Our museum and model shops want a street tram that customers can display on a shelf and also push along garden track.
It will be sold finished and painted, under our own label.

1. An unpowered 1:24 model of a double-ended, two-axle tram. It has a glazed saloon with visible seats, a platform and curved cab at each end, a clerestory roof and a trolley pole. Headlamps, fenders and route signs must be there.
2. To fit the display case: at most 480 mm long and 120 mm wide. Height at most 200 mm with the pole level and 320 mm with it fully raised.
3. Mass at most 900 g.
4. It rolls freely on 45 mm gauge track with curves of 600 mm radius. The backs of the wheels must be 39.5 to 40.5 mm apart.
5. The double doors at both ends of the saloon open to at least 25 mm clear. One finger moves them with under 2 N, and they stay where they are left.
6. The couplers swing at least 35 degrees each way.
7. The pole lifts from level to at least 35 degrees and stays at any angle. It can be turned to trail towards either end, and turning it must not tip the model.
8. One hand can lift the model by its sides. A hand pushing it along may press on the middle of the roof with 30 N.
9. Used in heated rooms, and outdoors on dry days.
10. 1,000 a year. This is a premium product: looks and feel come before cost, but hand work must stay reasonable.
11. The maker is a small model works. It can pay for tools for small fittings, but not for one the size of the body. Bench staff assemble by hand without large jigs, so pieces must find their own places.

The designer's answer:

**What the brief loads and limits**

1. **Three load cases count.**
   - A 30 N press on the roof goes down to the rails.
   - A one-hand lift pinches the sides. At about 700 g the car weighs 6.9 N, so with friction of 0.5 each side needs 6.9 / 2 / 0.5 = 7 N.
   - A sideways push on the raised pole can tip the car. The pole's wheel is then 279 mm up and the wheels stand about 20 mm from the centreline on a shelf, so 6.9 × 20 / 279 = 0.5 N is the limit.

2. **Eight windows set the length.** At 30 mm pitch, with 10 mm at each end, they make a 260 mm saloon. The platforms and couplers bring the car to 434 mm. Ten windows would make it 494 mm, which is over the limit.

**A light body without a body-sized tool**

3. **The body is mostly laser-cut plywood, 1 to 3 mm thick.** A moulded shell needs the large tool that the brief rules out. Folded 0.5 mm brass is the other choice: about 0.1 m² of floor, sides and roof weighs 425 g in brass and 130 g in 2 mm plywood. Brass would take the car to about 1,000 g.

4. **Tabs do the work of jigs.** Most are 6 mm wide, in slots 0.2 mm larger, and shoulders set their depth. Floor, bulkheads, sides and roof ribs close into a box. The platforms lap 13 mm under the floor, and two tabbed bearers carry each one.

5. **The lower sides are bevelled spruce strips.** They lean inwards in two planes, and sawn bevels close the seams. Three formers a side back them, with 73 mm clear between. Under the 7 N pinch the upper strip, 13.1 mm high and 2 mm thick, sees 7 × 73 / 4 / 8.6 = 15 MPa, against about 60 MPa for clear spruce. It bends about 0.7 mm if its glued seams are ignored.

6. **Curves are bent one way only.** Dashes and cab fronts are 1.5 mm plywood at 100 mm radius, glued to three formers in each cab. The roof sheets are 2 mm, at 90 and 150 mm radius. The canopies curve both ways, which a bent sheet can't follow, so each is routed from 22 mm MDF with a flat underside.

**Doors that slide and don't jam**

7. **The leaves slide into the bulkhead.** A hinged leaf would sweep 18 mm of the 35 mm gap where the finger works, and would need hinges on 1.5 mm wood. Each bulkhead is therefore two 2 mm skins with a 3 mm spacer between them. The spacer's cut-out is the door pocket.

8. **Runners keep each leaf upright.** They are 28 mm long and 77.5 mm apart over their outer edges. At friction of 0.5 the leaf slides if pushed within 28 / (2 × 0.5) = 28 mm of its mid-height, so from 11 to 67 mm above its foot. The grips lie between 24 and 46 mm. The ends of the runners' slots stop head and foot together.

**A truck that takes the press**

9. **The truck is rigid and its springs are dummies.** Springs that gave 1 mm under the car's own 1.7 N a wheel would sink more than 4 mm further under the 30 N press, and would need guides and stops. But a twist of about 2 mm over the wheelbase lifts a flange clear of the rail. This stays open: the shops must say how true their track is, or one axle must be made to rock.

10. **The wheelbase is 90 mm.** On a 600 mm curve each wheel lies 45 / 600 = 0.075 rad off the rail. Its flange reaches 8 mm before and behind the axle at rail height, so the pair needs 2 × 8 × 0.075 = 1.2 mm. The flanges measure 43.2 mm over their roots, which leaves 1.8 mm.

11. **Turned brass axles set the gauge.** The wheels are glued against shoulders 40 mm apart. The 3 mm journals run in 3.2 mm blind bores. If the roof press and a 9 N car all bore on one axle end, the 3.97 mm wheel seat would see 39 × 22 / 6.14 = 140 MPa. Half-hard C360 yields at about 310 MPa, so that temper must be ordered.

**A pole that stays put**

12. **Friction holds the pole.** A lifting spring would drive it to its upper stop, but the brief wants any angle. An M2 lock nut squeezes a wave washer and the pole's foot against one cheek of the swivel. The pole's weight gives an estimated 10 N mm, and the nut can be reset. The foot meets the swivel's deck when level and at 39 degrees.

13. **The swivel must turn without tipping the car.** A curved spring washer sits in a fixed 0.6 mm gap on the 5 mm stud, under a cap and an M3 screw. At 12 N, friction of 0.2, two faces and about 4 mm radius, it resists with 19 N mm. That is 0.13 N at the raised pole's wheel, against 0.5 N for tipping. A standard 0.5 mm thick wave washer would have only 0.1 mm left to work in. The couplers use the same stud, washers and screw.

14. **The pole is 2 mm spring steel wire.** It looks right at 48 mm full size. It bends for good at about 0.785 × 1,600 / 160 = 8 N on its wheel. Brass at 350 MPa would give way at 1.7 N.

**Making it, 1,000 a year**

- Flat plywood and flat acetate glazing: laser-cut, with square edges and slots for every tab.
- Curved plywood and the cab panes: laser-cut, then bent over a form.
- Fittings: die-cast zinc with 1 to 2 degrees of draft on most faces. Casting makes a fender's fourteen bars in one piece. Close-fitting bores are drilled and threads tapped afterwards.
- Axles and trolley wheel: turned from bar.
- Stays, grabs and guard bars: bent brass wire. Handrails and pole: sawn steel wire. Dummy coil springs: wound stainless wire.
- Bought: screws, washers, lock nut, wheel pin, eye pins and cotton cord. The curved spring washers are ordered by size and force.

**Putting it together**

1. Paint the pieces and keep the glue faces bare.
2. Join platforms and bearers to the floor, then add seats, formers, inner skins and spacers.
3. Lay in the glazed doors and close them with the outer skins, which already carry their trim. Keep glue out of the pockets.
4. Add the sides, drop in their panes from above and press in the window frames. Add planks and rails, then the controllers and the cabs from the posts outwards.
5. Drop in the brake wheels. Fit ribs, roof ends, clerestory sides, skins, canopies, signs and roof boards, then the clerestory roof and the plank with its saddles.
6. Build the truck round its axles and glue it under the floor.
7. Fit the end fittings, then the trolley. Knot the cord at the pole's head and thread its lower end through the eye on the cab.

**Check against the brief**

1. Type and features: met, at 1:24. The seats are 18 mm high, or 430 mm full size.
2. Size: met. 434 mm long, 108 mm wide, 175 mm high with the pole level and 283.5 mm with it raised.
3. Mass: met by estimate at about 700 g; to be weighed.
4. Track: wheel backs met at 40 mm. The 600 mm curve is met on paper, with 0.6 mm of play left. Free rolling is to be tested, and the shops are still to be asked how twisted their track is.
5. Doors: opening met at 28.4 mm. A leaf weighs about 2 g, so its friction is small, but the force with paint on is to be tested. Only friction holds the leaves, so they can slide if the car is tilted steeply. To stay where they are left, they need a light drag, such as felt in the pockets, which the model lacks.
6. Couplers: met, 40 degrees each way.
7. Pole: range met, 0 to 39 degrees. Holding and turning forces are to be tested, since the spring washer may give 6 to 19 N. A cord tied to the cab could pull the car over when the pole is turned, or raised past 22 degrees, since 0.5 N tips it. The cord's lower end therefore hangs through its eye without a knot and slips out. The 70 mm below the sign's top weigh about 0.04 g, or 0.0004 N; friction of 0.5 round a full turn of bends makes that 23 times as much, about 0.01 N. That the cord doesn't snag on the sign or the roof is to be tested. The owner threads it again afterwards, and the leaflet says never to knot it there.
8. Handling: the side planks and axles pass on paper. The 4 mm posts between the windows, which a hand from above grips, are still to be worked out. The roof plank sees 30 × 63 / 4 / 23.3 = 20 MPa, against about 60 MPa for thin birch plywood along its grain. But the trolley stands on the very middle, and must be worked out for the 30 N too. The whole roof is to be tested. Pressed beyond the axles, the car tips: 6 N at the plank's end is enough, and 30 N does it 6.9 × 45 / 30 = 10 mm beyond an axle. The brief puts the hand on the middle, so the leaflet must say to press only there.
9. Surroundings: paint seals the wood; to be tested outdoors. Heated rooms aren't shown: dry air can warp thin plywood, so the 1 mm of room that the glazed doors have across their pockets must be checked for it.
10. Cost: not costed. There are 313 pieces to fit, and the trolley castings need tools for only 1,000 copies a year.
11. Maker's limits: met for dies, which only the small fittings need; the long roof sheets need just a plain curved form. Missed in part for pieces that find their own places. Tabs under the saddles place the trolley plank on its roof. The side panes drop between the bulkheads onto the formers, and the clerestory panes between the roof ends onto the ribs. But the door, bulkhead and cab panes, the cab window frames and the signs are among those placed by eye. Every such piece must get a tab, pin or edge to seat against, to be worked out piece by piece; this adds some cutting, and a few seats may show. The model that follows doesn't have these seats yet, and they hold up its release. Assembly time is to be tested.

Two more points are open. The pole can be bent by a full hand's force, which the shops have yet to accept or refuse. The canopy's slots for the sign posts are 1.6 mm longer than the posts, because the router leaves round ends. The posts' square corners meet those ends after 0.2 mm, which places them, but short gaps show before and behind. The posts must get shoulders to cover them.

design.py (build123d, millimetres) builds the pieces and their assembly, and ends with product, the parts list, where each made piece names the folder of its shop programs. Its other words: bodies: what moves as one, the first standing still; joins: how the copies of a body hold; joints: a tree, each at 0 in the pose drawn; holds_by: the pair that keeps a setting, or hand, or load; stops: copies that meet at the end of a range; rolls: how it runs on the floor; cables: drawn only; order: each copy with the way it comes from, and how far; show: about six seconds of the product at work; along: threaded on before the wire is fixed; carries: the load of its use; yearly: how many are made in a year; spec: the ratings, loads, sizes and flows of such a product. Part 1 of 2:

FILE: design.py
"""Unpowered model of a two-axle street tram at 1:24, in plywood with zinc castings. The rear half is the front half turned about z."""
from math import asin, atan, cos, degrees, radians, sin, sqrt, tan

from build123d import *


# Stock and fits
GLAZE, THIN, SKIN, PLY, THICK = 0.5, 1, 1.5, 2, 3  # acetate, then four plywoods
PLAY, TAB_PLAY, CUT_PLAY = 0.1, 0.2, 0.3  # of a pin in drilled metal, of a tab in its slot, and in other cut or cast openings
PIN, WIRE = 1.5, 1.5
DRAFT = 2
LEAD = 0.6  # by which a cored hole is smaller than its drill
SCREWS = {2: (3.8, 1.5), 3: (5.5, 2.5)}  # ISO 4762 M2 and M3: head and key
STUD_D, STUD_SCREW, STUD_PITCH, STUD_SCREW_L = 5, 3, 0.5, 8  # upright pivots: a cast stud, tapped M3
WAVE_T, WAVE_GAP, CAP_T = 0.5, 0.6, 0.8  # the pole's DIN 137 wave washer, a spring washer's room on a stud, ISO 7093 washer that caps the stud
BOW_BORE, BOW_D, BOW_T, BOW_FREE = 5.3, 10, 0.2, 1  # light curved spring washer on each stud, and its free height

# Saloon; the panels' heights count from the ground
HALF, SILL_HALF, WAIST_HALF, RAIL_HALF = 52, 46.5, 48.3, 52.5
END = 130  # half the saloon's length
DECK, RAIL, WAIST, FASCIA, EAVE = 36, 51, 66, 117, 124  # platform top, lower edges of the side's bands, wall top
INSIDE, FLOOR, UNDER = HALF - PLY, DECK + THICK, DECK - THICK
SPACER_Y, INNER_Y = END - PLY - THICK / 2, END - PLY - THICK - PLY / 2
TAB = 6
FOOT_X, SPACER_FOOT_X, TENON_Z = 40, 30, (78, 108)  # tabs of bulkheads and formers
FORMER_Y, FORMER_W, GLAZING_LAP = (-76, 0, 76), 4, 2  # side formers between the seats
FLANK = ((SILL_HALF, DECK), (SILL_HALF, FLOOR), (WAIST_HALF, RAIL), (WAIST_HALF, RAIL + PLY), (INSIDE, WAIST))  # inner face of the planking
FRAME, ARCH, WINDOW_Z, WINDOW_TOP, TRANSOM = 2, 1.6, 74, 115, 103.5  # frame width, rise of its head, heights
WINDOWS, WINDOW_PITCH, WINDOW_W = 8, 30, 26
LIGHT_X, LIGHT_W, BAR_Z, BAR_SPAN = 34, 18, 80.5, 22  # bulkhead windows
DOORWAY, DOORWAY_TOP, DOOR_W, DOOR_GAP = 16.5, 110, 18, 0.2
DOOR_LIGHTS, DOOR_LIGHT_W = ((78, 98), (99.5, 109)), 13
DOOR_SILL, DOOR_TOP, DOOR_TRAVEL, DOOR_PLAY = 42, 112.5, 14, 0.3
RUNNER_H, RUNNER_TAIL, DOOR_STOP = 4, 12, 2  # a leaf's runners: height, reach into the pocket, set-back from the meeting edge
PULL_Z, PULL_H, PULL_OUT = 74, 8, 8
DOOR_X, DOOR_Y = DOOR_GAP + DOOR_W / 2, SPACER_Y + GLAZE / 2
SEAT_ROWS, SEAT_X, SEAT_W, SEAT_D, SEAT_Z, SEAT_LEGS = (-95, -57, -19), 29, 30, 16, 55, 10
SEAT_TOP, SEAT_POST = 77, 3

# Cabs; their curved panels are drawn about the centre of the front's radius
CAB_Y, CAB_R, CAB_HALF, BELT = 95, 100, 44.5, 70.5
CAB_IN = CAB_R - SKIN
POST_Y = CAB_Y + CAB_IN * cos(asin(CAB_HALF / CAB_R))
POST_W, PLATFORM_BACK = 16, 112
BEARER_X, BEARER_TABS = 12, (-155, -98)
ARCHED_AT, ARCHED_W = 17.5, 23  # degrees round the cab, width
CENTRE_W, CENTRE_Z, CENTRE_LIGHT_Z = 25, (75.5, 111), (79.5, 109)
BLIND_W, BLIND_TOP = 26, 119
MARKER_AT, MARKER_Z, BALL = 17, 120, 4
EYE_AT, EYE_Z, EYE_WIRE, EYE_R = -9.2, 94, 1, 1.3
LAMP_Z, LAMP_D, LAMP_PIN, LAMP_DEPTH, LENS_D = 54.5, 13.5, 3, 5, 10.5
HOOK_X, HOOK_T, HOOK_FOOT, HOOK_PINS = 9.8, 2, 39, (43, 55)
HOOK_Y, HOOK_AT = CAB_Y + sqrt(CAB_R ** 2 - (HOOK_X - HOOK_T / 2) ** 2), degrees(asin(HOOK_X / (CAB_R - SKIN / 2)))
BALL_Z, BALL_OUT, BALL_Y = (61.5, 90.5), 2.4, POST_Y - POST_W + 3
BALL_SOCKET = 0.6  # past the ball's centre
BUMPER_Z, BUMPER_H, BUMPER_WALLS = 34, 5, (1.8, 1.4)
FENDER_Y, FENDER_Z, FENDER_W, FENDER_H, FENDER_T = 203, 28.3, 62, 26.7, 1.8
FENDER_BARS, FENDER_PITCH, FENDER_BAR = 14, 4.6, 1.4
LUG_H, LUG_L = 3.5, 5.5  # the fender's lugs, which lap the dash hooks
BRACKET_X, BRACKET_Y, BRACKET_T = 23, 183, 2.6
STEP_X, STEP_Y, STEP_L, STEP_H, STEP_OUT, STEP_TOP = 39, 150, 30, 15, 9.6, 4.5
COUPLER_Y, COUPLER_Z, COUPLER_FACE, COUPLER_EYE, NOSE = 187, 19.6, (13, 9), 4, 217
MOUNT_D, MOUNT_H = 10.8, 9.5
MOUNT_SPIGOT, MOUNT_NECK, COUPLER_SWING, COUPLER_RIB = 8, 7, 40, 2
MOUNT_SEAT = COUPLER_Z + COUPLER_EYE / 2 - UNDER
MOUNT_TIP, MOUNT_CORE = MOUNT_SEAT - COUPLER_EYE - WAVE_GAP, -MOUNT_H - 0.5
CONTROLLER_AT, BRAKE_AT, BRAKE_Z = (-8, -POST_Y), (-25, -175), 76.5  # the controller backs on the belt rail
BRAKE_PIN, BRAKE_NECK, BRAKE_RIM, BRAKE_RIM_R = 2.4, 4.4, 5.5, 0.9

# Roof
ROOF_R, ROOF_TOP, ROOF_HALF = 90, 144, 54
CLER_R, CLER_TOP, CLER_HALF, CLER_ROOF_HALF = 150, 156.5, 26.5, 28.5
CLER_FOOT, CLER_LIGHT_Z, RIB_Y = 136, (143, 149), (-90, -30, 30, 90)
ROOF_AXIS, CLER_AXIS = ROOF_TOP - ROOF_R, CLER_TOP - CLER_R
SIDE_TOP = ROOF_AXIS + sqrt((ROOF_R - PLY) ** 2 - HALF ** 2)
CANOPY_R, CANOPY_HALF, CANOPY_LIP = 103.5, 47.5, 1.5
CANOPY_ROWS = ((END, ROOF_TOP, ROOF_R), (150, 141.5, 94), (170, 136.5, 120), (187, 130, 280), (200, 125.5, 300))  # y, crown, radius
BOX_SIZE, BOX_Y, BOX_Z, BOX_R = (21, 14, 9), 180, 129.5, 2
SIGN_FOOT, SIGN_HEAD, SIGN_RISE, SIGN_POST_X, SIGN_Y = (34.5, 130.5), (37, 147.5), 4.5, 33, 189
SIGN_POST_D = 6
BOARD_X, BOARD_Z, BOARD_HALF, BOARD_Y = 48.7, (133, 151), 102, (-99, -33, 33, 99)
BOARD_TAB_AT = 26  # degrees from the crown
WALK_X, WALK_Y, WALK_Z, WALK_L, WALK_SLOPE = 51, 116.5, 138.5, 21, 4
STAY_D, STAY_X, STAY_SPAN = 2, 49.5, 17
GRAB_X, GRAB_SPAN, GRAB_TOP = 25, 16, 160.4
SIDE_GRAB_PINS = ((-8, -5), (-8, 5))  # in the walkboard
PLANK_W, PLANK_L, PLANK_TOP = 35, 190, 160
SADDLE_Y = (-85, -20, 20, 85)

# Trolley; the pole and its fittings are drawn along -y from the pivot
PIVOT_Z, POLE_D, POLE_L, POLE_UP, POLE_TOP = 169, 2, 155, 22, 39
BASE_SIZE, BASE_H, BASE_WALL, BASE_PINS, END_PLAY = (14, 18), 2.9, 1.5, 6, 0.2
PIVOT_Y, HEEL, FOOT_T, FOOT_L, SOCKET = 10, 2.7, 3, 14, 5
SWIVEL_HALF, SWIVEL_BOSS, SWIVEL_DECK = 3.8, 10.4, (-16, 9.5)
SCREW_D, SCREW_L, SCREW_HOLE, WASHER_T = 2, 10, 2.1, 0.3  # the pole's M2 pivot, long enough to pass the nut's nylon ring
ROPE_D, ROPE_Y = 0.9, 7.5
HARP_HALF, HARP_HIGH, SHEAVE_Y, SHEAVE_D, SHEAVE_W, GROOVE_R = 3.7, 3.5, 15, 10, 3.4, 1
HARP_Y = FOOT_L + POLE_L - 2 * SOCKET
SWIVEL_Z = PLANK_TOP + BASE_H
PIVOT_H = PIVOT_Z - SWIVEL_Z
STUD_TOP = BASE_H + PIVOT_H - HEEL + WAVE_GAP

# Truck
WHEEL_BACKS, TREAD_D, FLANGE_D, WHEEL_W = 40, 30, 34, 6  # 45 mm gauge track
AXLE_Y, AXLE_D, AXLE_PLAY, AXLE_FLOAT, HUB_L, SPOKES = 45, 3, 0.2, 0.5, 7, 8
AXLE_BAR, WHEEL_BORE, WHEEL_FIT, JOURNAL_L, AXLE_CHAMFER = 6, 4, 0.03, 5, 0.3
AXLE_Z = FLANGE_D / 2
TRUCK_X, BEAM_Z, GUARD_Y, GUARD_W, GUARD_Z, GUARD_TENON_Z = 44.5, (9, 16), 107, 96, (7.5, 19), 12
PILLAR_Y, CROSS_Z, LEAF_Z, JOURNAL, BORE_DEPTH = 82, 29, 20, 6, 4.5
HORN_TOP, LEAF_T, BUCKLE = 14, 1.2, (4, 7)
COIL_Y, COIL_D, COIL_WIRE = [s * (AXLE_Y + d) for s in (-1, 1) for d in (-13, 13)], 6, 0.6
TRUCK_OUT = TRUCK_X + THICK / 2
AXLE_L = 2 * (TRUCK_OUT - THICK + BORE_DEPTH - AXLE_FLOAT)

CUT, KEEP = Mode.SUBTRACT, Mode.INTERSECT
UP = (Align.CENTER, Align.CENTER, Align.MIN)
DOWN = (Align.CENTER, Align.CENTER, Align.MAX)


def patch(x0, x1, y0, y1, mode=Mode.ADD):
    """A rectangle between limits."""
    with Locations(((x0 + x1) / 2, (y0 + y1) / 2)):
        Rectangle(abs(x1 - x0), abs(y1 - y0), mode=mode)


def slots(places, w, h):
    """Slots for tabs of w by h."""
    with Locations(*places):
        Rectangle(w + TAB_PLAY, h + TAB_PLAY, mode=CUT)


def holes(places, d):
    """Holes for pins of diameter d."""
    with Locations(*places):
        Circle((d + CUT_PLAY) / 2, mode=CUT)


def mirrored(*half):
    """The corners of a symmetric outline, from those of its right half."""
    return [*half, *[(-x, y) for x, y in reversed(half)]]


def arched(w, z0, z1, rise=ARCH):
    """A window's outline, with a segmental head."""
    with BuildSketch() as shape:
        with BuildLine():
            Polyline((-w / 2, z1 - rise), (-w / 2, z0), (w / 2, z0), (w / 2, z1 - rise))
            ThreePointArc((w / 2, z1 - rise), (0, z1), (-w / 2, z1 - rise))
        make_face()
    return shape.sketch


def light(w):
    """The opening of an arched frame of width w."""
    return arched(w - 2 * FRAME, WINDOW_Z + FRAME, WINDOW_TOP - FRAME, 0.8 * ARCH)


def band(r, t, x0, x1, side=-1):
    """A sector of a ring of outer radius r, between x0 and x1 on that radius, below or above the centre."""
    with BuildSketch() as shape:
        Circle(r)
        Circle(r - t, mode=CUT)
        Polygon((0, 0), *[(2 * x, 2 * side * sqrt(r * r - x * x)) for x in (x0, x1)], align=None, mode=KEEP)
    return shape.sketch


def sheet(sketch, t, plane=Plane.XZ):
    """A flat panel, t thick about its plane."""
    with BuildPart() as part:
        with BuildSketch(plane):
            add(sketch)
        extrude(amount=t / 2, both=True)
    return part.part


def strip(w, z0, z1, t, plane=Plane.XZ):
    with BuildSketch() as shape:
        patch(-w / 2, w / 2, z0, z1)
    return sheet(shape.sketch, t, plane)


def curved(r, t, half, z0, z1, cuts=()):
    """A cab panel of outer radius r; cuts are pairs of an angle round the cab and an opening."""
    with BuildPart() as part:
        with BuildSketch(Plane.XY.offset(z0)):
            add(band(r, t, -half, half))
        extrude(amount=z1 - z0)
        for angle, opening in cuts:
            with BuildSketch(Plane.XZ.rotated((0, 0, angle))):
                add(opening)
            extrude(amount=r + 1, mode=CUT)
    return part.part


def round_hole(z, d):
    return Pos(0, z) * Circle((d + CUT_PLAY) / 2)


def square_hole(w, z0, z1):
    return Pos(0, (z0 + z1) / 2) * Rectangle(w, z1 - z0)


def rod(d, length):
    with BuildPart() as part:
        Cylinder(d / 2, length, align=UP)
    return part.part


def ring(outer, inner, h):
    with BuildPart() as part:
        Cylinder(outer / 2, h, align=UP)
        Hole(inner / 2)
    return part.part


def bent(d, corners):
    """A wire through its corners, bent to a radius of one diameter."""
    with BuildPart() as part:
        with BuildLine() as path:
            FilletPolyline(*corners, radius=d)
        with BuildSketch(Plane(corners[0], z_dir=Vector(corners[1]) - Vector(corners[0]))):
            Circle(d / 2)
        sweep(path=path.wire())
    return part.part


def turned(*profile):
    """A solid of revolution about z, from (radius, z) corners."""
    with BuildPart() as part:
        with BuildSketch(Plane.XZ):
            Polygon(*profile, align=None)
        revolve(axis=Axis.Z)
    return part.part


# Saloon

def make_floor():
    with BuildSketch() as s:
        Rectangle(2 * SILL_HALF, 2 * INNER_Y + PLY)
        for k in (-1, 1):
            slots([(x, k * INNER_Y) for x in (-FOOT_X, FOOT_X)], TAB, PLY)
            slots([(k * FOOT_X, y) for y in FORMER_Y], TAB, THICK)
            slots([(x, k * BEARER_TABS[1]) for x in (-BEARER_X, BEARER_X)], THICK, 2 * TAB)
            slots([(x + d, k * y) for y in SEAT_ROWS for x in (-SEAT_X, SEAT_X) for d in (-SEAT_LEGS, SEAT_LEGS)], PLY, TAB)
            slots([(k * TRUCK_OUT, y) for y in (-AXLE_Y, AXLE_Y)], 2 * THICK, TAB)
            slots([(k * TRUCK_OUT, y) for y in COIL_Y], 2 * THICK, THICK)
    return sheet(s.sketch, THICK, Plane.XY)


def make_seat_end():
    front, back = -SEAT_D / 2, SEAT_D / 2
    with BuildSketch() as s:
        Polygon((front + 2, FLOOR), (back - 2, FLOOR), (back - 4, 47), (back + 2, SEAT_Z - 2), (back + 2, SEAT_TOP - 2),
                (back + 2 - SEAT_POST, SEAT_TOP - 2), (back + 2 - SEAT_POST, SEAT_Z), (front, SEAT_Z), (front, SEAT_Z - 2), (front + 4, 47), align=None)
        patch(-TAB / 2, TAB / 2, DECK, FLOOR)
    return sheet(s.sketch, PLY, Plane.YZ)


def make_seat():
    with BuildSketch() as s:
        with Locations((0, SEAT_POST / 2)):
            RectangleRounded(SEAT_W, SEAT_D + SEAT_POST, 1.5)
        slots([(x, (SEAT_D + SEAT_POST) / 2) for x in (-SEAT_LEGS, SEAT_LEGS)], PLY, SEAT_POST)
    return sheet(s.sketch, PLY, Plane.XY)


def make_seat_back():
    with BuildSketch() as s:
        patch(-SEAT_W / 2, SEAT_W / 2, SEAT_Z + PLY, SEAT_TOP)
        fillet(s.vertices().group_by(Axis.Y)[-1], 2.5)
    return sheet(s.sketch, PLY)


def make_side_former():
    """A knee that backs the planks and the rail, and ties the side to the floor."""
    top = WINDOW_Z - GLAZING_LAP
    with BuildSketch() as s:
        Polygon((FOOT_X - TAB, FLOOR), *FLANK[1:], (INSIDE, top), (INSIDE - FORMER_W, top), align=None)
        patch(FOOT_X - TAB / 2, FOOT_X + TAB / 2, DECK, FLOOR)
    return sheet(s.sketch, THICK)


def bulkhead():
    """The saloon's cross-section with its two windows and the doorway."""
    with BuildSketch() as s:
        Polygon(*mirrored(*FLANK, (INSIDE, EAVE)), align=None)
        patch(-DOORWAY, DOORWAY, DOOR_SILL, DOORWAY_TOP, CUT)
        with Locations((-LIGHT_X, 0), (LIGHT_X, 0)):
            add(light(LIGHT_W), mode=CUT)
    return s.sketch


def make_outer_skin():
    with BuildSketch() as s:
        add(bulkhead())
        holes([(k * LIGHT_X + d * BAR_SPAN / 2, BAR_Z) for k in (-1, 1) for d in (-1, 1)], WIRE)
    return sheet(s.sketch, PLY)


def make_spacer():
    """The ends of the runners' slots stop each leaf at head and foot, both shut and open."""
    reach = DOOR_GAP + DOOR_W + DOOR_TRAVEL
    with BuildSketch() as s:
        add(bulkhead())
        patch(-reach - DOOR_PLAY, reach + DOOR_PLAY, DOOR_SILL, DOOR_TOP + DOOR_PLAY, CUT)  # pocket
        for k in (-1, 1):
            for z0, z1 in ((FLOOR, FLOOR + RUNNER_H), (DOORWAY_TOP, DOOR_TOP + RUNNER_H)):
                patch(k * (DOOR_GAP + DOOR_STOP), k * (reach + RUNNER_TAIL), z0, z1 + DOOR_PLAY, CUT)
        with Locations((-SPACER_FOOT_X, DECK), (SPACER_FOOT_X, DECK)):
            Rectangle(TAB, 2 * THICK)
    return sheet(s.sketch, THICK)


def make_inner_skin():
    with BuildSketch() as s:
        add(bulkhead())
        patch(-HALF, HALF, 0, FLOOR, CUT)
        with Locations((-FOOT_X, FLOOR), (FOOT_X, FLOOR)):
            Rectangle(TAB, 2 * THICK)
        with Locations(*[(x, z) for x in (-INSIDE, INSIDE) for z in TENON_Z]):
            Rectangle(2 * PLY, TAB)
    return sheet(s.sketch, PLY)


def make_door():
    with BuildSketch() as s:
        patch(-DOOR_W / 2, DOOR_W / 2, DOOR_SILL + DOOR_PLAY, DOOR_TOP)
        for z in (FLOOR, DOOR_TOP):
            patch(DOOR_STOP - DOOR_W / 2, DOOR_W / 2 + RUNNER_TAIL, z, z + RUNNER_H)  # runners
        slots([(-DOOR_W / 2, PULL_Z)], 2 * SKIN - TAB_PLAY, TAB)
        for z0, z1 in DOOR_LIGHTS:
            with Locations((0, (z0 + z1) / 2)):
                RectangleRounded(DOOR_LIGHT_W, z1 - z0, 3, mode=CUT)
    return sheet(s.sketch, SKIN)


def make_door_pull():
    """Its grip stands above the tab on one leaf and below it on the other, so that a finger gets behind each."""
    with BuildSketch() as s:
        patch(-PULL_OUT, 0, TAB / 2, TAB / 2 + PULL_H)
        fillet(s.vertices().group_by(Axis.X)[0], 2)
        patch(-PLY, SKIN, -TAB / 2, TAB / 2)
    return sheet(s.sketch, SKIN, Plane.YZ)


def make_door_pane():
    return strip(DOOR_W - 1, DOOR_SILL + 1, DOOR_TOP - 1, GLAZE)


def framed(w):
    """An arched window frame with a transom."""
    with BuildSketch() as s:
        add(arched(w, WINDOW_Z + CUT_PLAY / 2, WINDOW_TOP - CUT_PLAY / 2))
        add(light(w), mode=CUT)
        patch(-w / 2, w / 2, TRANSOM - FRAME / 2, TRANSOM + FRAME / 2)
    return s.sketch


def make_bulkhead_frame():
    return sheet(framed(LIGHT_W), THIN)


def make_bulkhead_pane():
    return strip(LIGHT_W, WINDOW_Z, WINDOW_TOP, GLAZE)


BAR_PATH = [(x * BAR_SPAN / 2, y, 0) for x, y in mirrored((1, SKIN), (1, -THIN - WIRE / 2))]  # it lies on the frame, with its legs short of the door's pocket


def make_window_bar():
    return bent(WIRE, BAR_PATH)


def make_waist_panel():
    with BuildSketch() as s:
        Polygon((DOORWAY + 1, RAIL + PLY), (WAIST_HALF + PLY, RAIL + PLY), (HALF, WAIST), (DOORWAY + 1, WAIST), align=None)
    return sheet(s.sketch, THIN)


def make_side():  # windows and mortises
    with BuildSketch() as s:
        patch(-END, END, WAIST, EAVE)
        patch(THICK - END, END - THICK, EAVE, SIDE_TOP)  # up to the roof skin, between the roof ends
        with GridLocations(WINDOW_PITCH, 0, WINDOWS, 1):
            add(arched(WINDOW_W, WINDOW_Z, WINDOW_TOP), mode=CUT)
        slots([(y, z) for y in (-INNER_Y, INNER_Y) for z in TENON_Z], PLY, TAB)
        with Locations(*[(y, EAVE) for y in RIB_Y]):
            Rectangle(THICK + TAB_PLAY, 2 * THICK, mode=CUT)
    return sheet(s.sketch, PLY, Plane.YZ)


def make_side_frame():
    return sheet(framed(WINDOW_W - CUT_PLAY), SKIN, Plane.YZ)


def make_side_glazing():
    """It drops in between the inner skins and stands on the side formers."""
    return strip(2 * INNER_Y - PLY - CUT_PLAY, WINDOW_Z - GLAZING_LAP, WINDOW_TOP + GLAZING_LAP, GLAZE, Plane.YZ)


def make_side_fascia():
    return strip(2 * END, FASCIA, EAVE, THIN, Plane.YZ)


# The planks' edges are bevelled, so that their seams close
WAIST_SECTION = (*FLANK[3:], (HALF, WAIST), (WAIST_HALF + PLY, RAIL + PLY))
ROCKER_SECTION = (*FLANK[:3], (WAIST_HALF + PLY, RAIL), (SILL_HALF + PLY, DECK))


def make_waist_plank():
    return sheet(Polygon(*WAIST_SECTION[::-1], align=None), 2 * END)


def make_rocker_plank():
    return sheet(Polygon(*ROCKER_SECTION[::-1], align=None), 2 * END)


def make_rubbing_rail():
    with BuildSketch() as s:
        patch(DOORWAY + 1, RAIL_HALF, -END - PLY, END + PLY)
        patch(0, WAIST_HALF, -END - CUT_PLAY / 2, END + CUT_PLAY / 2, CUT)
    return sheet(s.sketch, PLY, Plane.XY)

# Platforms and cabs

def make_platform():
    with BuildSketch() as s:
        with Locations((0, -CAB_Y)):
            Circle(CAB_IN)
        patch(-CAB_HALF, CAB_HALF, -NOSE, -PLATFORM_BACK, KEEP)
        for k in (-1, 1):
            slots([(k * CAB_HALF, POST_W / 2 - POST_Y)], 2 * PLY, TAB)
            slots([(k * BEARER_X, BEARER_TABS[0])], THICK, 2 * TAB)
            slots([(k * BRACKET_X, -BRACKET_Y)], BRACKET_T, TAB)
            slots([(k * SPACER_FOOT_X, -SPACER_Y)], TAB, THICK)
            slots([(k * (STEP_X + PLY / 2), -STEP_Y)], PLY, 2 * TAB)
        slots([(CONTROLLER_AT[0], CONTROLLER_AT[1] + PLY / 2)], TAB, PLY)
        holes([BRAKE_AT], BRAKE_PIN)
        holes([(0, -COUPLER_Y)], MOUNT_SPIGOT)
    return sheet(s.sketch, THICK, Plane.XY)

def make_bearer():
    with BuildSketch() as s:
        Polygon((-175, UNDER), (-175, UNDER - 2), (-150, UNDER - 6), (-88, UNDER - 6), (-88, DECK), (-PLATFORM_BACK, DECK), (-PLATFORM_BACK, UNDER), align=None)
        with Locations(*zip(BEARER_TABS, (UNDER, DECK))):
            Rectangle(2 * TAB, 2 * THICK)
    return sheet(s.sketch, THICK, Plane.YZ)


def make_cab_post():
    with BuildSketch() as s:
        patch(-POST_W / 2, POST_W / 2, DECK, EAVE)
        patch(-TAB / 2, TAB / 2, UNDER, DECK)
        slots([(-POST_W / 2, BELT + THICK / 2)], 2 * TAB - TAB_PLAY, THICK + 2 * SKIN)  # for the belt rail between its two formers
        patch(-POST_W / 2, TAB - POST_W / 2, EAVE - SKIN, EAVE, CUT)  # for the top former
        holes([(POST_Y - POST_W / 2 - BALL_Y, z) for z in BALL_Z], PIN)
    return sheet(s.sketch, PLY, Plane.YZ)


def make_dash():
    pins = [(a, round_hole(z, PIN)) for a in (-HOOK_AT, HOOK_AT) for z in HOOK_PINS]
    return curved(CAB_R, SKIN, CAB_HALF, UNDER, BELT, [(0, round_hole(LAMP_Z, LAMP_PIN)), *pins])


def cab_segment(r):
    """The cab's front in plan, with ears that are halved into the posts."""
    front = CAB_Y - POST_Y
    with BuildSketch() as s:
        Circle(r)
        patch(-CAB_HALF, CAB_HALF, -NOSE, front + TAB, KEEP)
        patch(TAB - CAB_HALF, CAB_HALF - TAB, front, 0, CUT)
        for k in (-1, 1):
            patch(k * (CAB_HALF - TAB), k * (CAB_HALF - PLY), front + TAB, front + POST_W)
    return s.sketch


def make_cab_former():
    """It holds the dash or the cab front to its curve."""
    return sheet(cab_segment(CAB_IN), SKIN, Plane.XY)


def make_belt_rail():
    with BuildSketch() as s:
        add(cab_segment(CAB_R + 0.8))
        x, y = BRAKE_AT[0], BRAKE_AT[1] + CAB_Y
        with Locations((x, y - BRAKE_NECK)):
            SlotCenterToCenter(2 * BRAKE_NECK, 2 * BRAKE_NECK, rotation=90)  # a lug that steadies the brake staff
        holes([(x, y)], BRAKE_NECK)
    return sheet(s.sketch, THICK, Plane.XY)


CENTRE_LIGHT = square_hole(CENTRE_W - 2 * FRAME, *CENTRE_LIGHT_Z)
MARKER_HOLES = [(a, round_hole(MARKER_Z, PIN)) for a in (-MARKER_AT, MARKER_AT)]


def make_cab_front():
    lights = [(-ARCHED_AT, light(ARCHED_W)), (0, CENTRE_LIGHT), (ARCHED_AT, light(ARCHED_W))]
    return curved(CAB_R, SKIN, CAB_HALF, BELT + THICK, EAVE, [*lights, *MARKER_HOLES, (EYE_AT, round_hole(EYE_Z, EYE_WIRE))])


def make_arched_frame():
    corners = square_hole(2 * ARCHED_W, WINDOW_TOP - ARCH, EAVE) - arched(ARCHED_W, WINDOW_Z, WINDOW_TOP)
    return curved(CAB_R + THIN, THIN, ARCHED_W / 2, WINDOW_Z, EAVE, [(0, light(ARCHED_W)), (0, corners)])


def make_centre_frame():
    return curved(CAB_R + THIN, THIN, CENTRE_W / 2, *CENTRE_Z, [(0, CENTRE_LIGHT)])


def make_cab_pane():
    return curved(CAB_IN, GLAZE, 12, BELT + THICK + SKIN, WINDOW_TOP)


def make_blind():
    return curved(CAB_R + THIN, THIN, BLIND_W / 2, CENTRE_Z[1], BLIND_TOP)


def make_destination_box():
    with BuildSketch() as window:
        patch(FRAME - BLIND_W / 2, BLIND_W / 2 - FRAME, CENTRE_Z[1] + FRAME, BLIND_TOP - FRAME)
        fillet(window.vertices().group_by(Axis.Y)[-1], 3)
    return curved(CAB_R + 2 * THIN, THIN, BLIND_W / 2, CENTRE_Z[1], BLIND_TOP, [(0, window.sketch)])


def make_cab_fascia():
    return curved(CAB_R + THIN, THIN, CAB_HALF, FASCIA, EAVE, [(0, square_hole(BLIND_W + 6, WINDOW_TOP, BLIND_TOP + 0.5)), *MARKER_HOLES])


VALANCE_ANGLE = degrees(atan((HALF + THIN - SKIN - CAB_HALF) / (POST_Y - END)))


def make_valance():
    return strip(POST_Y - END, FASCIA, EAVE, SKIN, Plane.YZ)


def make_marker_lamp():
    with BuildPart() as part:
        with Locations((0, 0, 1.4)):
            Sphere(BALL / 2)
        split(bisect_by=Plane.XY)
        Cylinder(PIN / 2, THIN + SKIN, align=DOWN)
    return part.part


def make_ball_mount():
    """The pin points to -x. The handrail enters from above and bottoms in the socket, which sets the balls' pitch."""
    with BuildPart() as part:
        Sphere(BALL / 2)
        with BuildSketch(Plane.YZ.offset(-BALL_OUT)):
            Circle(1.5)
        extrude(amount=BALL_OUT / 2)
        with BuildSketch(Plane.YZ.offset(-BALL_OUT)):
            Circle(PIN / 2)
        extrude(amount=-PLY)
        with Locations((0, 0, -BALL_SOCKET)):
            Cylinder((WIRE + CUT_PLAY) / 2, BALL, align=UP, mode=CUT)
    return part.part


HANDRAIL_L = BALL_Z[1] - BALL_Z[0] + 2 * BALL_SOCKET


def make_handrail():
    return rod(WIRE, HANDRAIL_L)


def make_rope_eye():
    with BuildPart() as part:
        with Locations((0, 0, EYE_R + EYE_WIRE / 2)):
            Torus(EYE_R, EYE_WIRE / 2, rotation=(0, 90, 0))
        with Locations((0, 0, -THICK)):
            Cylinder(0.49 * EYE_WIRE, THICK + EYE_WIRE / 2, align=UP)
    return part.part


def make_headlamp():
    r, lens, seat = LAMP_D / 2, LENS_D / 2, LAMP_DEPTH - 1
    with BuildPart() as part:
        add(turned((0, -SKIN), (LAMP_PIN / 2, -SKIN), (LAMP_PIN / 2, 0), (r, 0), (r - 0.05, 1.2), (r - 0.35, 1.4), (r - 0.4, 3), (r - 0.65, 3.2),
                   (r - 0.7, LAMP_DEPTH), (lens, LAMP_DEPTH), (lens, seat), (lens - 0.7, seat), (2.2, 1.5), (0, 1.5)))
        with Locations((0, 0, 1.7)):
            Sphere(1.4)  # dummy bulb
    return part.part


def make_lens():
    return rod(LENS_D - CUT_PLAY, GLAZE)


def make_dash_hook():
    top, reach = FENDER_Z + FENDER_H, FENDER_Y - FENDER_T / 2 - HOOK_Y  # a nose behind the fender's top rail
    with BuildPart() as part:
        with BuildSketch(Plane.YZ) as s:
            Polygon((0, HOOK_FOOT), (0, 61), (-1.2, 61), (-1.2, 59), (-3.6, 59), (-3.6, 63.5), (-5, 63.5), (-5, 57.5), (-3.6, top), (-reach, top),
                    (-reach, top - LUG_H), (-1.2, top - LUG_H - 1), (-1.2, HOOK_FOOT), align=None)
            fillet(s.vertices().filter_by(lambda v: v.X < 0), 0.5)
        extrude(amount=HOOK_T / 2, both=True, taper=DRAFT)
        with BuildSketch(Plane.XZ.offset(0.2)):
            with Locations(*[(0, z) for z in HOOK_PINS]):
                Circle(PIN / 2)
        extrude(amount=-SKIN - 0.2)
    return part.part


def make_bumper():
    with BuildPart() as part:
        for wall, way in zip(BUMPER_WALLS, (1, -1)):  # the upper band stands proud
            with BuildSketch():
                Circle(CAB_R + wall)
                patch(-CAB_HALF - wall, CAB_HALF + wall, -NOSE, CAB_Y - POST_Y + POST_W, KEEP)
            extrude(amount=way * BUMPER_H / 2, taper=DRAFT / 2)
        with BuildSketch():
            Circle(CAB_R)
            patch(-CAB_HALF - CUT_PLAY / 2, CAB_HALF + CUT_PLAY / 2, -NOSE, 0, KEEP)
        extrude(amount=BUMPER_H, both=True, mode=CUT)
    return part.part


def make_fender():
    with BuildPart() as part:
        with BuildSketch(Plane.XZ):
            RectangleRounded(FENDER_W, FENDER_H, 1.5, align=(Align.CENTER, Align.MIN))
            with Locations((0, FENDER_H / 2 + 0.25)), GridLocations(FENDER_PITCH, 0, FENDER_BARS - 1, 1):
                RectangleRounded(FENDER_PITCH - FENDER_BAR, FENDER_H - 3.5, 1.2, mode=CUT)
        extrude(amount=FENDER_T / 2, both=True)
        fillet(part.faces().filter_by(Plane.XZ).filter_by(lambda f: f.area > 200).edges(), 0.5)
        with BuildSketch(Plane.XZ):
            patch(-FENDER_W / 2 - 0.2, FENDER_W / 2 + 0.2, 5.7, 9.3)  # flat band across the bars
        extrude(amount=1.7, taper=DRAFT)
        with BuildSketch(Plane.XZ):
            for k in (-1, 1):
                patch(k * (HOOK_X + HOOK_T / 2 + PLAY / 2), k * (HOOK_X + HOOK_T / 2 + FENDER_BAR - PLAY / 2), FENDER_H - LUG_H, FENDER_H - PLAY)
        extrude(amount=-LUG_L, taper=DRAFT / 2)  # lugs behind two bars
    return part.part


def make_fender_bracket():
    """The origin is the middle of the tab's root; the fender's bottom rail lies in the jaw."""
    jaw, seat, gap = BRACKET_Y - FENDER_Y, FENDER_Z - UNDER, (FENDER_T + CUT_PLAY) / 2
    with BuildPart() as part:
        with BuildSketch(Plane.YZ):
            Polygon((5, 0), (-6, 0), (-7, -1.8), (jaw + gap, -1.8), (jaw + gap, seat), (jaw - gap, seat), (jaw - gap, -0.7), (jaw - gap - 1.4, -0.7),
                    (jaw - gap - 1.4, seat - 0.6), (jaw - gap - 0.4, seat - 1.5), (jaw + 4, seat - 1.5), (5, -2.5), align=None)
            patch(-TAB / 2, TAB / 2, 0, THICK)
        extrude(amount=BRACKET_T / 2, both=True, taper=DRAFT / 2)
    return part.part


def make_step():
    wall, knee = 1.5, (7, -7.5)
    with BuildPart() as part:
        with BuildSketch(Plane.YZ):
            patch(-STEP_L / 2, STEP_L / 2, -STEP_H, 0)
        extrude(amount=STEP_OUT + 1, taper=DRAFT / 2)
        with BuildSketch(Plane.YZ.offset(wall)):
            with Locations((0, -STEP_H / 2)):
                RectangleRounded(STEP_L - 2 * wall, STEP_H - 2 * wall, 0.6)
        extrude(amount=STEP_OUT, taper=-DRAFT, mode=CUT)
        fillet(part.faces().filter_by(Axis.X).sort_by(Axis.X)[1].edges(), 0.4)
        with BuildSketch(Plane.XZ):
            with BuildLine():
                Polyline((STEP_OUT, -12.5), (STEP_OUT, -STEP_H - 1), (0, -STEP_H - 1), (0, 1), (STEP_TOP, 1), (STEP_TOP, -1.5))
                RadiusArc((STEP_TOP, -1.5), knee, -10)
                RadiusArc(knee, (STEP_OUT, -12.5), 8)
            make_face()
        extrude(amount=STEP_L, both=True, mode=KEEP)
        with BuildSketch(Plane.YZ):
            patch(-TAB, TAB, -0.5, THICK)  # tab into the platform
        extrude(amount=PLY, taper=DRAFT / 2)
    return part.part


def mount_casting():
    r, spigot, stud, lead = MOUNT_D / 2, MOUNT_SPIGOT / 2, STUD_D / 2, (STUD_SCREW - STUD_PITCH - LEAD) / 2
    with BuildPart() as part:
        add(turned((lead + 0.1, MOUNT_TIP), (stud - 0.04, MOUNT_TIP), (stud, MOUNT_SEAT), (r - 0.3, MOUNT_SEAT), (r, 0), (spigot, 0), (spigot - 0.05, THICK),
                   (spigot - 1.2, THICK), (spigot - 1.6, MOUNT_CORE + 0.5), (0, MOUNT_CORE), (0, MOUNT_SEAT), (lead - 0.1, MOUNT_SEAT)))
        with BuildSketch(Plane.XY.offset(MOUNT_SEAT)):  # a recess whose ends stop the coupler's rib
            Polygon(*mirrored(*[tuple(Vector(COUPLER_RIB / 2, y).rotate(Axis.Z, COUPLER_SWING))[:2] for y in (-MOUNT_D, 0)]), align=None)
            Circle(MOUNT_NECK / 2, mode=CUT)
        extrude(amount=-MOUNT_H - MOUNT_SEAT, mode=CUT)
    return part.part


def make_coupler_mount():
    with BuildPart() as part:
        add(mount_casting())
        Hole(STUD_SCREW / 2)
    return part.part


def make_coupler():
    (w, h), face = COUPLER_FACE, COUPLER_Y - NOSE
    with BuildPart() as part:
        with BuildSketch():
            patch(-w / 2, w / 2, face, face + 2.5)
        extrude(amount=h / 2, both=True, taper=DRAFT)
        fillet(part.edges().filter_by(Axis.Y).filter_by(lambda e: abs(e.center().Z) > 1), 1.5)
        with BuildSketch():
            Circle(STUD_D / 2 + 2.2)
            patch(-2, 2, face + 1.5, 0)
        extrude(amount=COUPLER_EYE / 2, both=True, taper=DRAFT)
        with BuildSketch(Plane.XY.offset(COUPLER_EYE / 2)):
            patch(-COUPLER_RIB / 2, COUPLER_RIB / 2, -MOUNT_NECK / 2 - CUT_PLAY, -MOUNT_NECK)  # stop rib
        extrude(amount=1.5)
        Hole((STUD_D + CUT_PLAY) / 2)
    return part.part


def make_controller():
    """A case, open at the back, with its cap, crank and knob."""
    w, h, deep, wall = 10, 42, 7, 1.4
    with BuildPart() as part:
        with BuildSketch(Plane.XZ):
            patch(-w / 2, w / 2, 0, h)
        extrude(amount=-deep, taper=DRAFT / 2)
        fillet(part.faces().sort_by(Axis.Y)[-1].edges().filter_by(Axis.Z), 3)
        with BuildSketch(Plane.XZ):
            patch(-w / 2 - 0.6, w / 2 + 0.6, h - 0.5, h + 1.2)
        extrude(amount=-deep - 0.6, taper=DRAFT / 2)
        with BuildSketch(Plane.XZ):
            patch(-TAB / 2, TAB / 2, -THICK, 1)
            Polygon((1, h), (3.5, h), (3.5, h + 4), (-1, h + 4), (-1, h + 7), (-2.4, h + 7), (-2.4, h + 2.6), (1, h + 2.6), align=None)
            with Locations((-1.7, h + 7.3)):
                Circle(1.2)
        extrude(amount=-PLY)
        with BuildSketch(Plane.XZ):
            with Locations((0, h / 2)):
                RectangleRounded(w - 2 * wall, h - 2 * wall, 1)
        extrude(amount=wall + 0.6 - deep, taper=3 * DRAFT, mode=CUT)
        fillet(part.faces(Select.LAST).filter_by(Axis.Y).sort_by(Axis.Y)[-1].edges(), 0.4)
    return part.part


def make_brake_wheel():
    foot, pin = DECK - BRAKE_Z, BRAKE_PIN / 2
    with BuildPart() as part:
        add(turned((0, foot - THICK), (pin, foot - THICK), (pin, foot), (1.5, foot), (BRAKE_NECK / 2, 0), (2, 1.5), (0, 1.5)))
        Torus(BRAKE_RIM, BRAKE_RIM_R)
        with BuildSketch():
            for turn in (-45, 45):
                Rectangle(2 * BRAKE_RIM, 1.2, rotation=turn)
        extrude(amount=0.5, both=True)
    return part.part


# Roof

def roof_section(bottom):
    """What lies under the roof skins and the clerestory roof, notched for the clerestory sides."""
    with BuildSketch() as s:
        with Locations((0, CLER_AXIS)):
            Circle(CLER_R - PLY)
        patch(PLY - CLER_HALF, CLER_HALF - PLY, bottom, CLER_TOP, KEEP)
        with Locations((0, ROOF_AXIS)):
            Circle(ROOF_R - PLY)
        patch(-HALF, HALF, bottom, CLER_TOP, KEEP)
        for k in (-1, 1):
            patch(k * (CLER_HALF - PLY), k * (CLER_HALF + TAB_PLAY), CLER_FOOT, CLER_TOP, CUT)
    return s.sketch


def make_rib():
    with BuildSketch() as s:
        add(roof_section(EAVE - THICK))
        with Locations((0, ROOF_AXIS)):
            Circle(ROOF_R - 8, mode=CUT)
        with Locations((0, sum(CLER_LIGHT_Z) / 2 - 1)):
            RectangleRounded(38, 9, 2, mode=CUT)
        for k in (-1, 1):
            patch(k * (CLER_HALF - PLY - GLAZE - CUT_PLAY), k * CLER_HALF, CLER_LIGHT_Z[0] - 2, CLER_TOP, CUT)  # room for the glazing
    return sheet(s.sketch, THICK)


def make_roof_end():
    return sheet(roof_section(EAVE), THICK)


def make_clerestory_side():
    z0, z1 = CLER_LIGHT_Z
    with BuildSketch() as s:
        patch(-END, END, CLER_FOOT, CLER_AXIS + sqrt((CLER_R - PLY) ** 2 - CLER_HALF ** 2))
        with Locations((0, (z0 + z1) / 2)), GridLocations(WINDOW_PITCH, 0, WINDOWS, 1):
            RectangleRounded(WINDOW_W - 2 * FRAME, z1 - z0, 1.5, mode=CUT)
    return sheet(s.sketch, PLY, Plane.YZ)


def make_clerestory_glazing():
    """It drops in between the roof ends and stands in the ribs' notches."""
    return strip(2 * (END - THICK) - CUT_PLAY, CLER_LIGHT_Z[0] - 2, CLER_LIGHT_Z[1] + 1.5, GLAZE, Plane.YZ)


def vault(r, x0, x1, half, places, d):
    """A curved roof sheet about its own axis, with upright holes for wires."""
    with BuildPart() as part:
        with BuildSketch(Plane.XZ):
            add(band(r, PLY, x0, x1, 1))
        extrude(amount=half, both=True)
        with BuildSketch():
            with Locations(*places):
                Circle((d + CUT_PLAY) / 2)
        extrude(amount=r, mode=CUT)
    return part.part


STAY_HOLES = [(STAY_X, k * WALK_Y + d * STAY_SPAN / 2) for k in (-1, 1) for d in (-1, 1)]
GRAB_HOLES = [(x, k * WALK_Y + d * GRAB_SPAN / 2) for x in (-GRAB_X, GRAB_X) for k in (-1, 1) for d in (-1, 1)]


def make_roof_skin():
    with BuildPart() as part:
        add(vault(ROOF_R, CLER_HALF * ROOF_R / (ROOF_R - PLY), ROOF_HALF, END, STAY_HOLES, STAY_D))
        with BuildSketch(Plane.XY.rotated((0, BOARD_TAB_AT, 0))):
            with Locations(*[(0, y) for y in BOARD_Y]):
                Rectangle(TAB + TAB_PLAY, PLY + TAB_PLAY)  # slots for the brackets
        extrude(amount=ROOF_R + 1, mode=CUT)
    return part.part


def make_clerestory_roof():
    with BuildPart() as part:
        add(vault(CLER_R, -CLER_ROOF_HALF, CLER_ROOF_HALF, END + 3, GRAB_HOLES, WIRE))
        with BuildSketch():
            with Locations(*[(0, y) for y in SADDLE_Y]):
                Rectangle(TAB + TAB_PLAY, PLY + TAB_PLAY)  # slots for the saddles
        extrude(amount=CLER_R + 1, mode=CUT)
    return part.part


def canopy_dome():
    half = ROOF_HALF + 8
    with BuildPart() as part:
        for y, crown, r in CANOPY_ROWS:
            edge = crown - r + sqrt(r * r - half * half)
            with BuildSketch(Plane.XZ.offset(y)):
                with BuildLine():
                    ThreePointArc((-half, edge), (0, crown), (half, edge))
                    Polyline((half, edge), (half, EAVE - 20), (-half, EAVE - 20), (-half, edge))
                make_face()
        loft()
    return part.part


def canopy_plan():
    corner = CAB_Y + sqrt(CANOPY_R ** 2 - CANOPY_HALF ** 2)
    with BuildSketch() as s:
        with BuildLine():
            Polyline(*mirrored((CANOPY_HALF, -corner), (ROOF_HALF, -END)))
            ThreePointArc((-CANOPY_HALF, -corner), (0, -CAB_Y - CANOPY_R), (CANOPY_HALF, -corner))
        make_face()
        fillet(s.vertices().group_by(Axis.Y)[0], 4)
    return s.sketch


def make_canopy():
    with BuildPart() as part:
        with BuildSketch(Plane.XY.offset(EAVE)):
            add(canopy_plan())
        extrude(amount=ROOF_TOP - EAVE + 1)
        add(canopy_dome(), mode=KEEP)
        fillet(part.faces().filter_by(GeomType.BSPLINE).edges().filter_by(lambda e: e.center().Y < -END - 1), CANOPY_LIP)
        with BuildSketch(Plane.XY.offset(BOX_Z)):
            with Locations((0, -BOX_Y)):
                RectangleRounded(BOX_SIZE[0] + CUT_PLAY, BOX_SIZE[1] + CUT_PLAY, BOX_R)
        extrude(amount=ROOF_TOP - BOX_Z, mode=CUT)
        with BuildSketch(Plane.XY.offset(EAVE)):
            with Locations(*[(x, SIGN_POST_D / 2 - SIGN_Y) for x in (-SIGN_POST_X, SIGN_POST_X)]):
                RectangleRounded(PLY + TAB_PLAY, SIGN_POST_D + PLY - 2 * TAB_PLAY, PLY / 2)  # the post's corners seat in the round ends
        extrude(amount=ROOF_TOP - EAVE, mode=CUT)
    return part.part


def make_roof_box():
    with BuildSketch() as s:
        RectangleRounded(*BOX_SIZE[:2], BOX_R)
    return sheet(s.sketch, BOX_SIZE[2], Plane.XY)


def make_sign():
    with BuildSketch() as s:
        with BuildLine():
            for x, z in (SIGN_FOOT, SIGN_HEAD):
                ThreePointArc((-x, z), (0, z + SIGN_RISE), (x, z))
            for k in (-1, 1):
                Line(*[(k * x, z) for x, z in (SIGN_FOOT, SIGN_HEAD)])
        make_face()
    return sheet(s.sketch, PLY)


def make_sign_post():
    with BuildSketch() as s:
        Polygon((0, EAVE), (SIGN_POST_D, EAVE), (SIGN_POST_D, SIGN_FOOT[1]), (PLY, SIGN_HEAD[1]), (0, SIGN_HEAD[1]), align=None)
    return sheet(s.sketch, PLY, Plane.YZ)


def make_side_board():
    return strip(2 * BOARD_HALF, *BOARD_Z, PLY, Plane.YZ)

def make_board_bracket():
    post, toe, top = BOARD_X - PLY, CLER_HALF + 3, BOARD_Z[1] + 1
    with BuildSketch() as s:
        patch(post, BOARD_X, EAVE, top)
        patch(BOARD_X, BOARD_X + PLY, EAVE, BOARD_Z[0])  # ledge for the board
        Polygon((post, top - 4), (toe, top - 12), (toe, top - 14), (post, top - 6), align=None)  # brace
        with Locations((0, ROOF_AXIS)):
            add(band(ROOF_R + PLY, 2 * PLY, toe, BOARD_X, 1))  # foot
            Circle(ROOF_R, mode=CUT)
            with PolarLocations(ROOF_R, 1, 90 - BOARD_TAB_AT):
                Rectangle(2 * PLY - TAB_PLAY, TAB)
    return sheet(s.sketch, PLY)


def make_walkboard():
    with BuildSketch() as s:
        patch(CLER_HALF - WALK_X, 0, -WALK_L / 2, WALK_L / 2)
        holes(SIDE_GRAB_PINS, WIRE + TAB_PLAY)  # with room for the grab's bends
    return sheet(s.sketch, PLY, Plane.XY)


STAY_TOP = WALK_Z + (WALK_X - STAY_X) * tan(radians(WALK_SLOPE)) - STAY_D / 2
STAY_PATH = [(0, 0, SIDE_TOP - STAY_TOP), (0, 0, 0), (-16, 0, 16 * tan(radians(WALK_SLOPE)))]  # its leg stands on the side
SIDE_GRAB_PATH = [(x, y, z) for (pin, y), way in zip(SIDE_GRAB_PINS, (1, -1)) for x, z in ((pin, PLY + WIRE / 2), (pin, 0), (-0.3, 0), (2.6, -1.7))[::way]]

ROOF_GRAB_PATH = [(0, y * GRAB_SPAN / 2, z) for y, z in mirrored((1, -7.5), (1, 0))]


def make_stay():
    return bent(STAY_D, STAY_PATH)


def make_side_grab():
    return bent(WIRE, SIDE_GRAB_PATH)


def make_roof_grab():
    return bent(WIRE, ROOF_GRAB_PATH)


def make_saddle():
    with BuildSketch() as s:
        patch(-PLANK_W / 2, PLANK_W / 2, CLER_TOP - 5, PLANK_TOP - PLY)
        patch(-TAB, TAB, PLANK_TOP - PLY, PLANK_TOP)
        with Locations((0, CLER_AXIS)):
            Circle(CLER_R, mode=CUT)
        patch(-TAB / 2, TAB / 2, CLER_TOP - PLY, PLANK_TOP - PLY)  # tab into the clerestory roof
    return sheet(s.sketch, PLY)


def make_plank():
    with BuildSketch() as s:
        Rectangle(PLANK_W, PLANK_L)
        holes([(0, -BASE_PINS), (0, BASE_PINS)], PLY)
        holes([(0, 0)], STUD_SCREW + 1)  # room for the swivel screw's tip
        slots([(0, y) for y in SADDLE_Y], 2 * TAB, PLY)
    return sheet(s.sketch, PLY, Plane.XY)


# Trolley

def base_casting():
    lead = (STUD_SCREW - STUD_PITCH - LEAD) / 2
    with BuildPart() as part:
        with BuildSketch():
            RectangleRounded(*BASE_SIZE, 3)
        extrude(amount=BASE_WALL, taper=DRAFT)
        Cone(SWIVEL_BOSS / 2 + 0.5, SWIVEL_BOSS / 2, BASE_H, align=UP)
        fillet(part.faces().filter_by(Axis.Z).sort_by(Axis.Z)[1].inner_wires()[0].edges(), 0.5)
        with Locations((0, 0, BASE_H)):
            Cone(STUD_D / 2, STUD_D / 2 - 0.04, STUD_TOP - BASE_H, align=UP)
        Cone(lead - 0.15, lead + 0.15, STUD_TOP, align=UP, mode=CUT)  # cored lead for the drill
        with Locations((0, -BASE_PINS), (0, BASE_PINS)):
            Cylinder(PLY / 2, PLY, align=DOWN)
    return part.part


def make_trolley_base():
    with BuildPart() as part:
        add(base_casting())
        Hole(STUD_SCREW / 2)
    return part.part


def swivel_casting():
    """It has one cheek, against which the pivot's nut draws the foot through a wave washer."""
    deck, lead = PIVOT_H - HEEL, (STUD_D - LEAD) / 2
    with BuildPart() as part:
        with BuildSketch(Plane.XY.offset(deck)):
            patch(0, SWIVEL_HALF, SWIVEL_DECK[0], 0)
        extrude(amount=PIVOT_H, taper=DRAFT / 2)
        with BuildSketch(Plane.YZ.offset(FOOT_T / 2)):  # the clamping face has no draft
            with Locations((-PIVOT_Y, 0)):
                Polygon(*mirrored((4.5, deck), (2.7, PIVOT_H + 1), (1.2, PIVOT_H + 2.8)), align=None)
        extrude(amount=SWIVEL_HALF, mode=KEEP)
        with BuildSketch():
            patch(-FOOT_T / 2 - WAVE_T, SWIVEL_HALF + 0.1, SWIVEL_DECK[0], 0)  # cut back for a socket on the nut
            patch(-FOOT_T / 2 - WAVE_T, FOOT_T / 2 + WAVE_T, 0, SWIVEL_DECK[1])
            Circle(SWIVEL_BOSS / 2)
        extrude(amount=deck, taper=DRAFT / 2)
        Cone(lead, lead + 0.2, deck, align=UP, mode=CUT)  # cored lead for the drill
        with Locations((0, 7.3, deck)):
            add(turned((0, 0), (1.6, 0), (1.45, 5), (1.05, 5.3), (0.95, 8.3), (0, 8.3)))  # dummy spring post
    return part.part


def make_swivel():
    with BuildPart() as part:
        add(swivel_casting())
        Hole((STUD_D + PLAY) / 2)
        with Locations(Location((0, -PIVOT_Y, PIVOT_H), (0, 90, 0))):
            Hole(SCREW_HOLE / 2)
    return part.part


def foot_casting():
    """The belly stops the pole when level, and the heel at full height."""
    heel = [Vector(y, -HEEL).rotate(Axis.Z, POLE_TOP) for y in (1, 4)]
    with BuildPart() as part:
        with BuildSketch(Plane.YZ):
            Polygon((-7, -1.5), (-5, -HEEL), (-1, -HEEL), *heel, (2, HEEL), (-5, HEEL), (-7, 1.5), align=None)
        extrude(amount=FOOT_T / 2, both=True, taper=DRAFT)
        with BuildSketch(Plane.XZ.offset(FOOT_L)):
            Circle(2.3)
        extrude(amount=5.5 - FOOT_L)
    return part.part


def make_pole_foot():
    with BuildPart() as part:
        add(foot_casting())
        with Locations(Plane.XZ.offset(FOOT_L)):
            Hole((POLE_D + PLAY) / 2, SOCKET)
        with Locations(Plane.YZ):
            Hole(SCREW_HOLE / 2)
    return part.part


def make_pole():
    return rod(POLE_D, POLE_L)


def harp_casting():
    socket = 2.3
    with BuildPart() as part:
        with BuildSketch():
            patch(-HARP_HALF, HARP_HALF, -6, -SHEAVE_Y - HARP_HIGH - 1)
            patch(-SHEAVE_W / 2 - END_PLAY, SHEAVE_W / 2 + END_PLAY, SHEAVE_D / 2 + 0.5 - SHEAVE_Y, -2 * SHEAVE_Y, CUT)
        extrude(amount=HARP_HIGH + 1, both=True, taper=DRAFT)
        with BuildSketch(Plane.YZ):
            with Locations((-SHEAVE_Y / 2, 0)):
                SlotCenterToCenter(SHEAVE_Y, 2 * HARP_HIGH)
        extrude(amount=HARP_HALF + 1, both=True, mode=KEEP)
        with BuildSketch():
            patch(-socket, socket, 0, -7)
        extrude(amount=socket, both=True, taper=DRAFT)
        for k in (-1, 1):
            with Locations(*[Location((k * HARP_HALF, y, 0), (0, 90, 0)) for y in (-7.5, -11, -17.4)]):
                Cylinder(0.7, 1.6)  # bolt heads
    return part.part


def make_harp():
    with BuildPart() as part:
        add(harp_casting())
        with Locations(Plane.XZ.reverse()):
            Hole((POLE_D + PLAY) / 2, SOCKET)
        with Locations(Location((0, -SHEAVE_Y, 0), (0, 90, 0))):
            Hole((PIN + PLAY / 2) / 2)
        with Locations((0, -ROPE_Y)):
            Hole((ROPE_D + CUT_PLAY) / 2)  # the rope is knotted above it
    return part.part


def make_sheave():
    with BuildPart() as part:
        Cylinder(SHEAVE_D / 2, SHEAVE_W)
        Torus(SHEAVE_D / 2, GROOVE_R, mode=CUT)
        Hole((PIN + PLAY) / 2)
    return part.part


def make_screw(d, length):
    head, key = SCREWS[d]
    with BuildPart() as part:
        Cylinder(head / 2, d, align=UP)
        with BuildSketch(Plane.XY.offset(d)):
            RegularPolygon(key / 2, 6, major_radius=False)
        extrude(amount=-0.55 * d, mode=CUT)
        Cylinder(d / 2, length, align=DOWN)
    return part.part


def make_stud_washer():
    """A curved spring washer at its working height: its ends bear on the eye and its crest on the cap."""
    rise = WAVE_GAP - BOW_T
    r = ((BOW_D / 2) ** 2 + rise ** 2) / (2 * rise) + BOW_T
    with BuildPart() as part:
        with BuildSketch(Plane.YZ):
            with Locations((0, WAVE_GAP - r)):
                add(band(r, BOW_T, -BOW_D, BOW_D, 1))
        extrude(amount=BOW_D, both=True)
        Cylinder(BOW_D / 2, BOW_D, mode=KEEP)
        Hole(BOW_BORE / 2)
    return part.part


def make_nut():
    with BuildPart() as part:
        with BuildSketch():
            RegularPolygon(2, 6, major_radius=False)
        extrude(amount=1.6)
        Cylinder(1.9, 2.2, align=UP)  # collar with the nylon ring
        Hole(SCREW_D / 2)
    return part.part


# Truck

def make_truck_frame():
    with BuildSketch() as s:
        patch(PLY / 2 - GUARD_Y, GUARD_Y - PLY / 2, *BEAM_Z)
        patch(-GUARD_Y - 2.5, GUARD_Y + 2.5, GUARD_TENON_Z - THICK / 2, GUARD_TENON_Z + THICK / 2)
        for y in COIL_Y:
            patch(y - THICK / 2, y + THICK / 2, BEAM_Z[1], FLOOR)
        for k in (-1, 1):
            patch(k * AXLE_Y - 7, k * AXLE_Y + 7, BEAM_Z[1], DECK)
            patch(k * AXLE_Y - TAB / 2, k * AXLE_Y + TAB / 2, DECK, FLOOR)
            patch(k * PILLAR_Y - 5, k * PILLAR_Y + 5, BEAM_Z[1], DECK)
            holes([(k * AXLE_Y, AXLE_Z)], JOURNAL)
            holes([(k * PILLAR_Y, LEAF_Z)], THICK)
            slots([(k * PILLAR_Y, CROSS_Z)], THICK, TAB)
    return sheet(s.sketch, THICK, Plane.YZ)
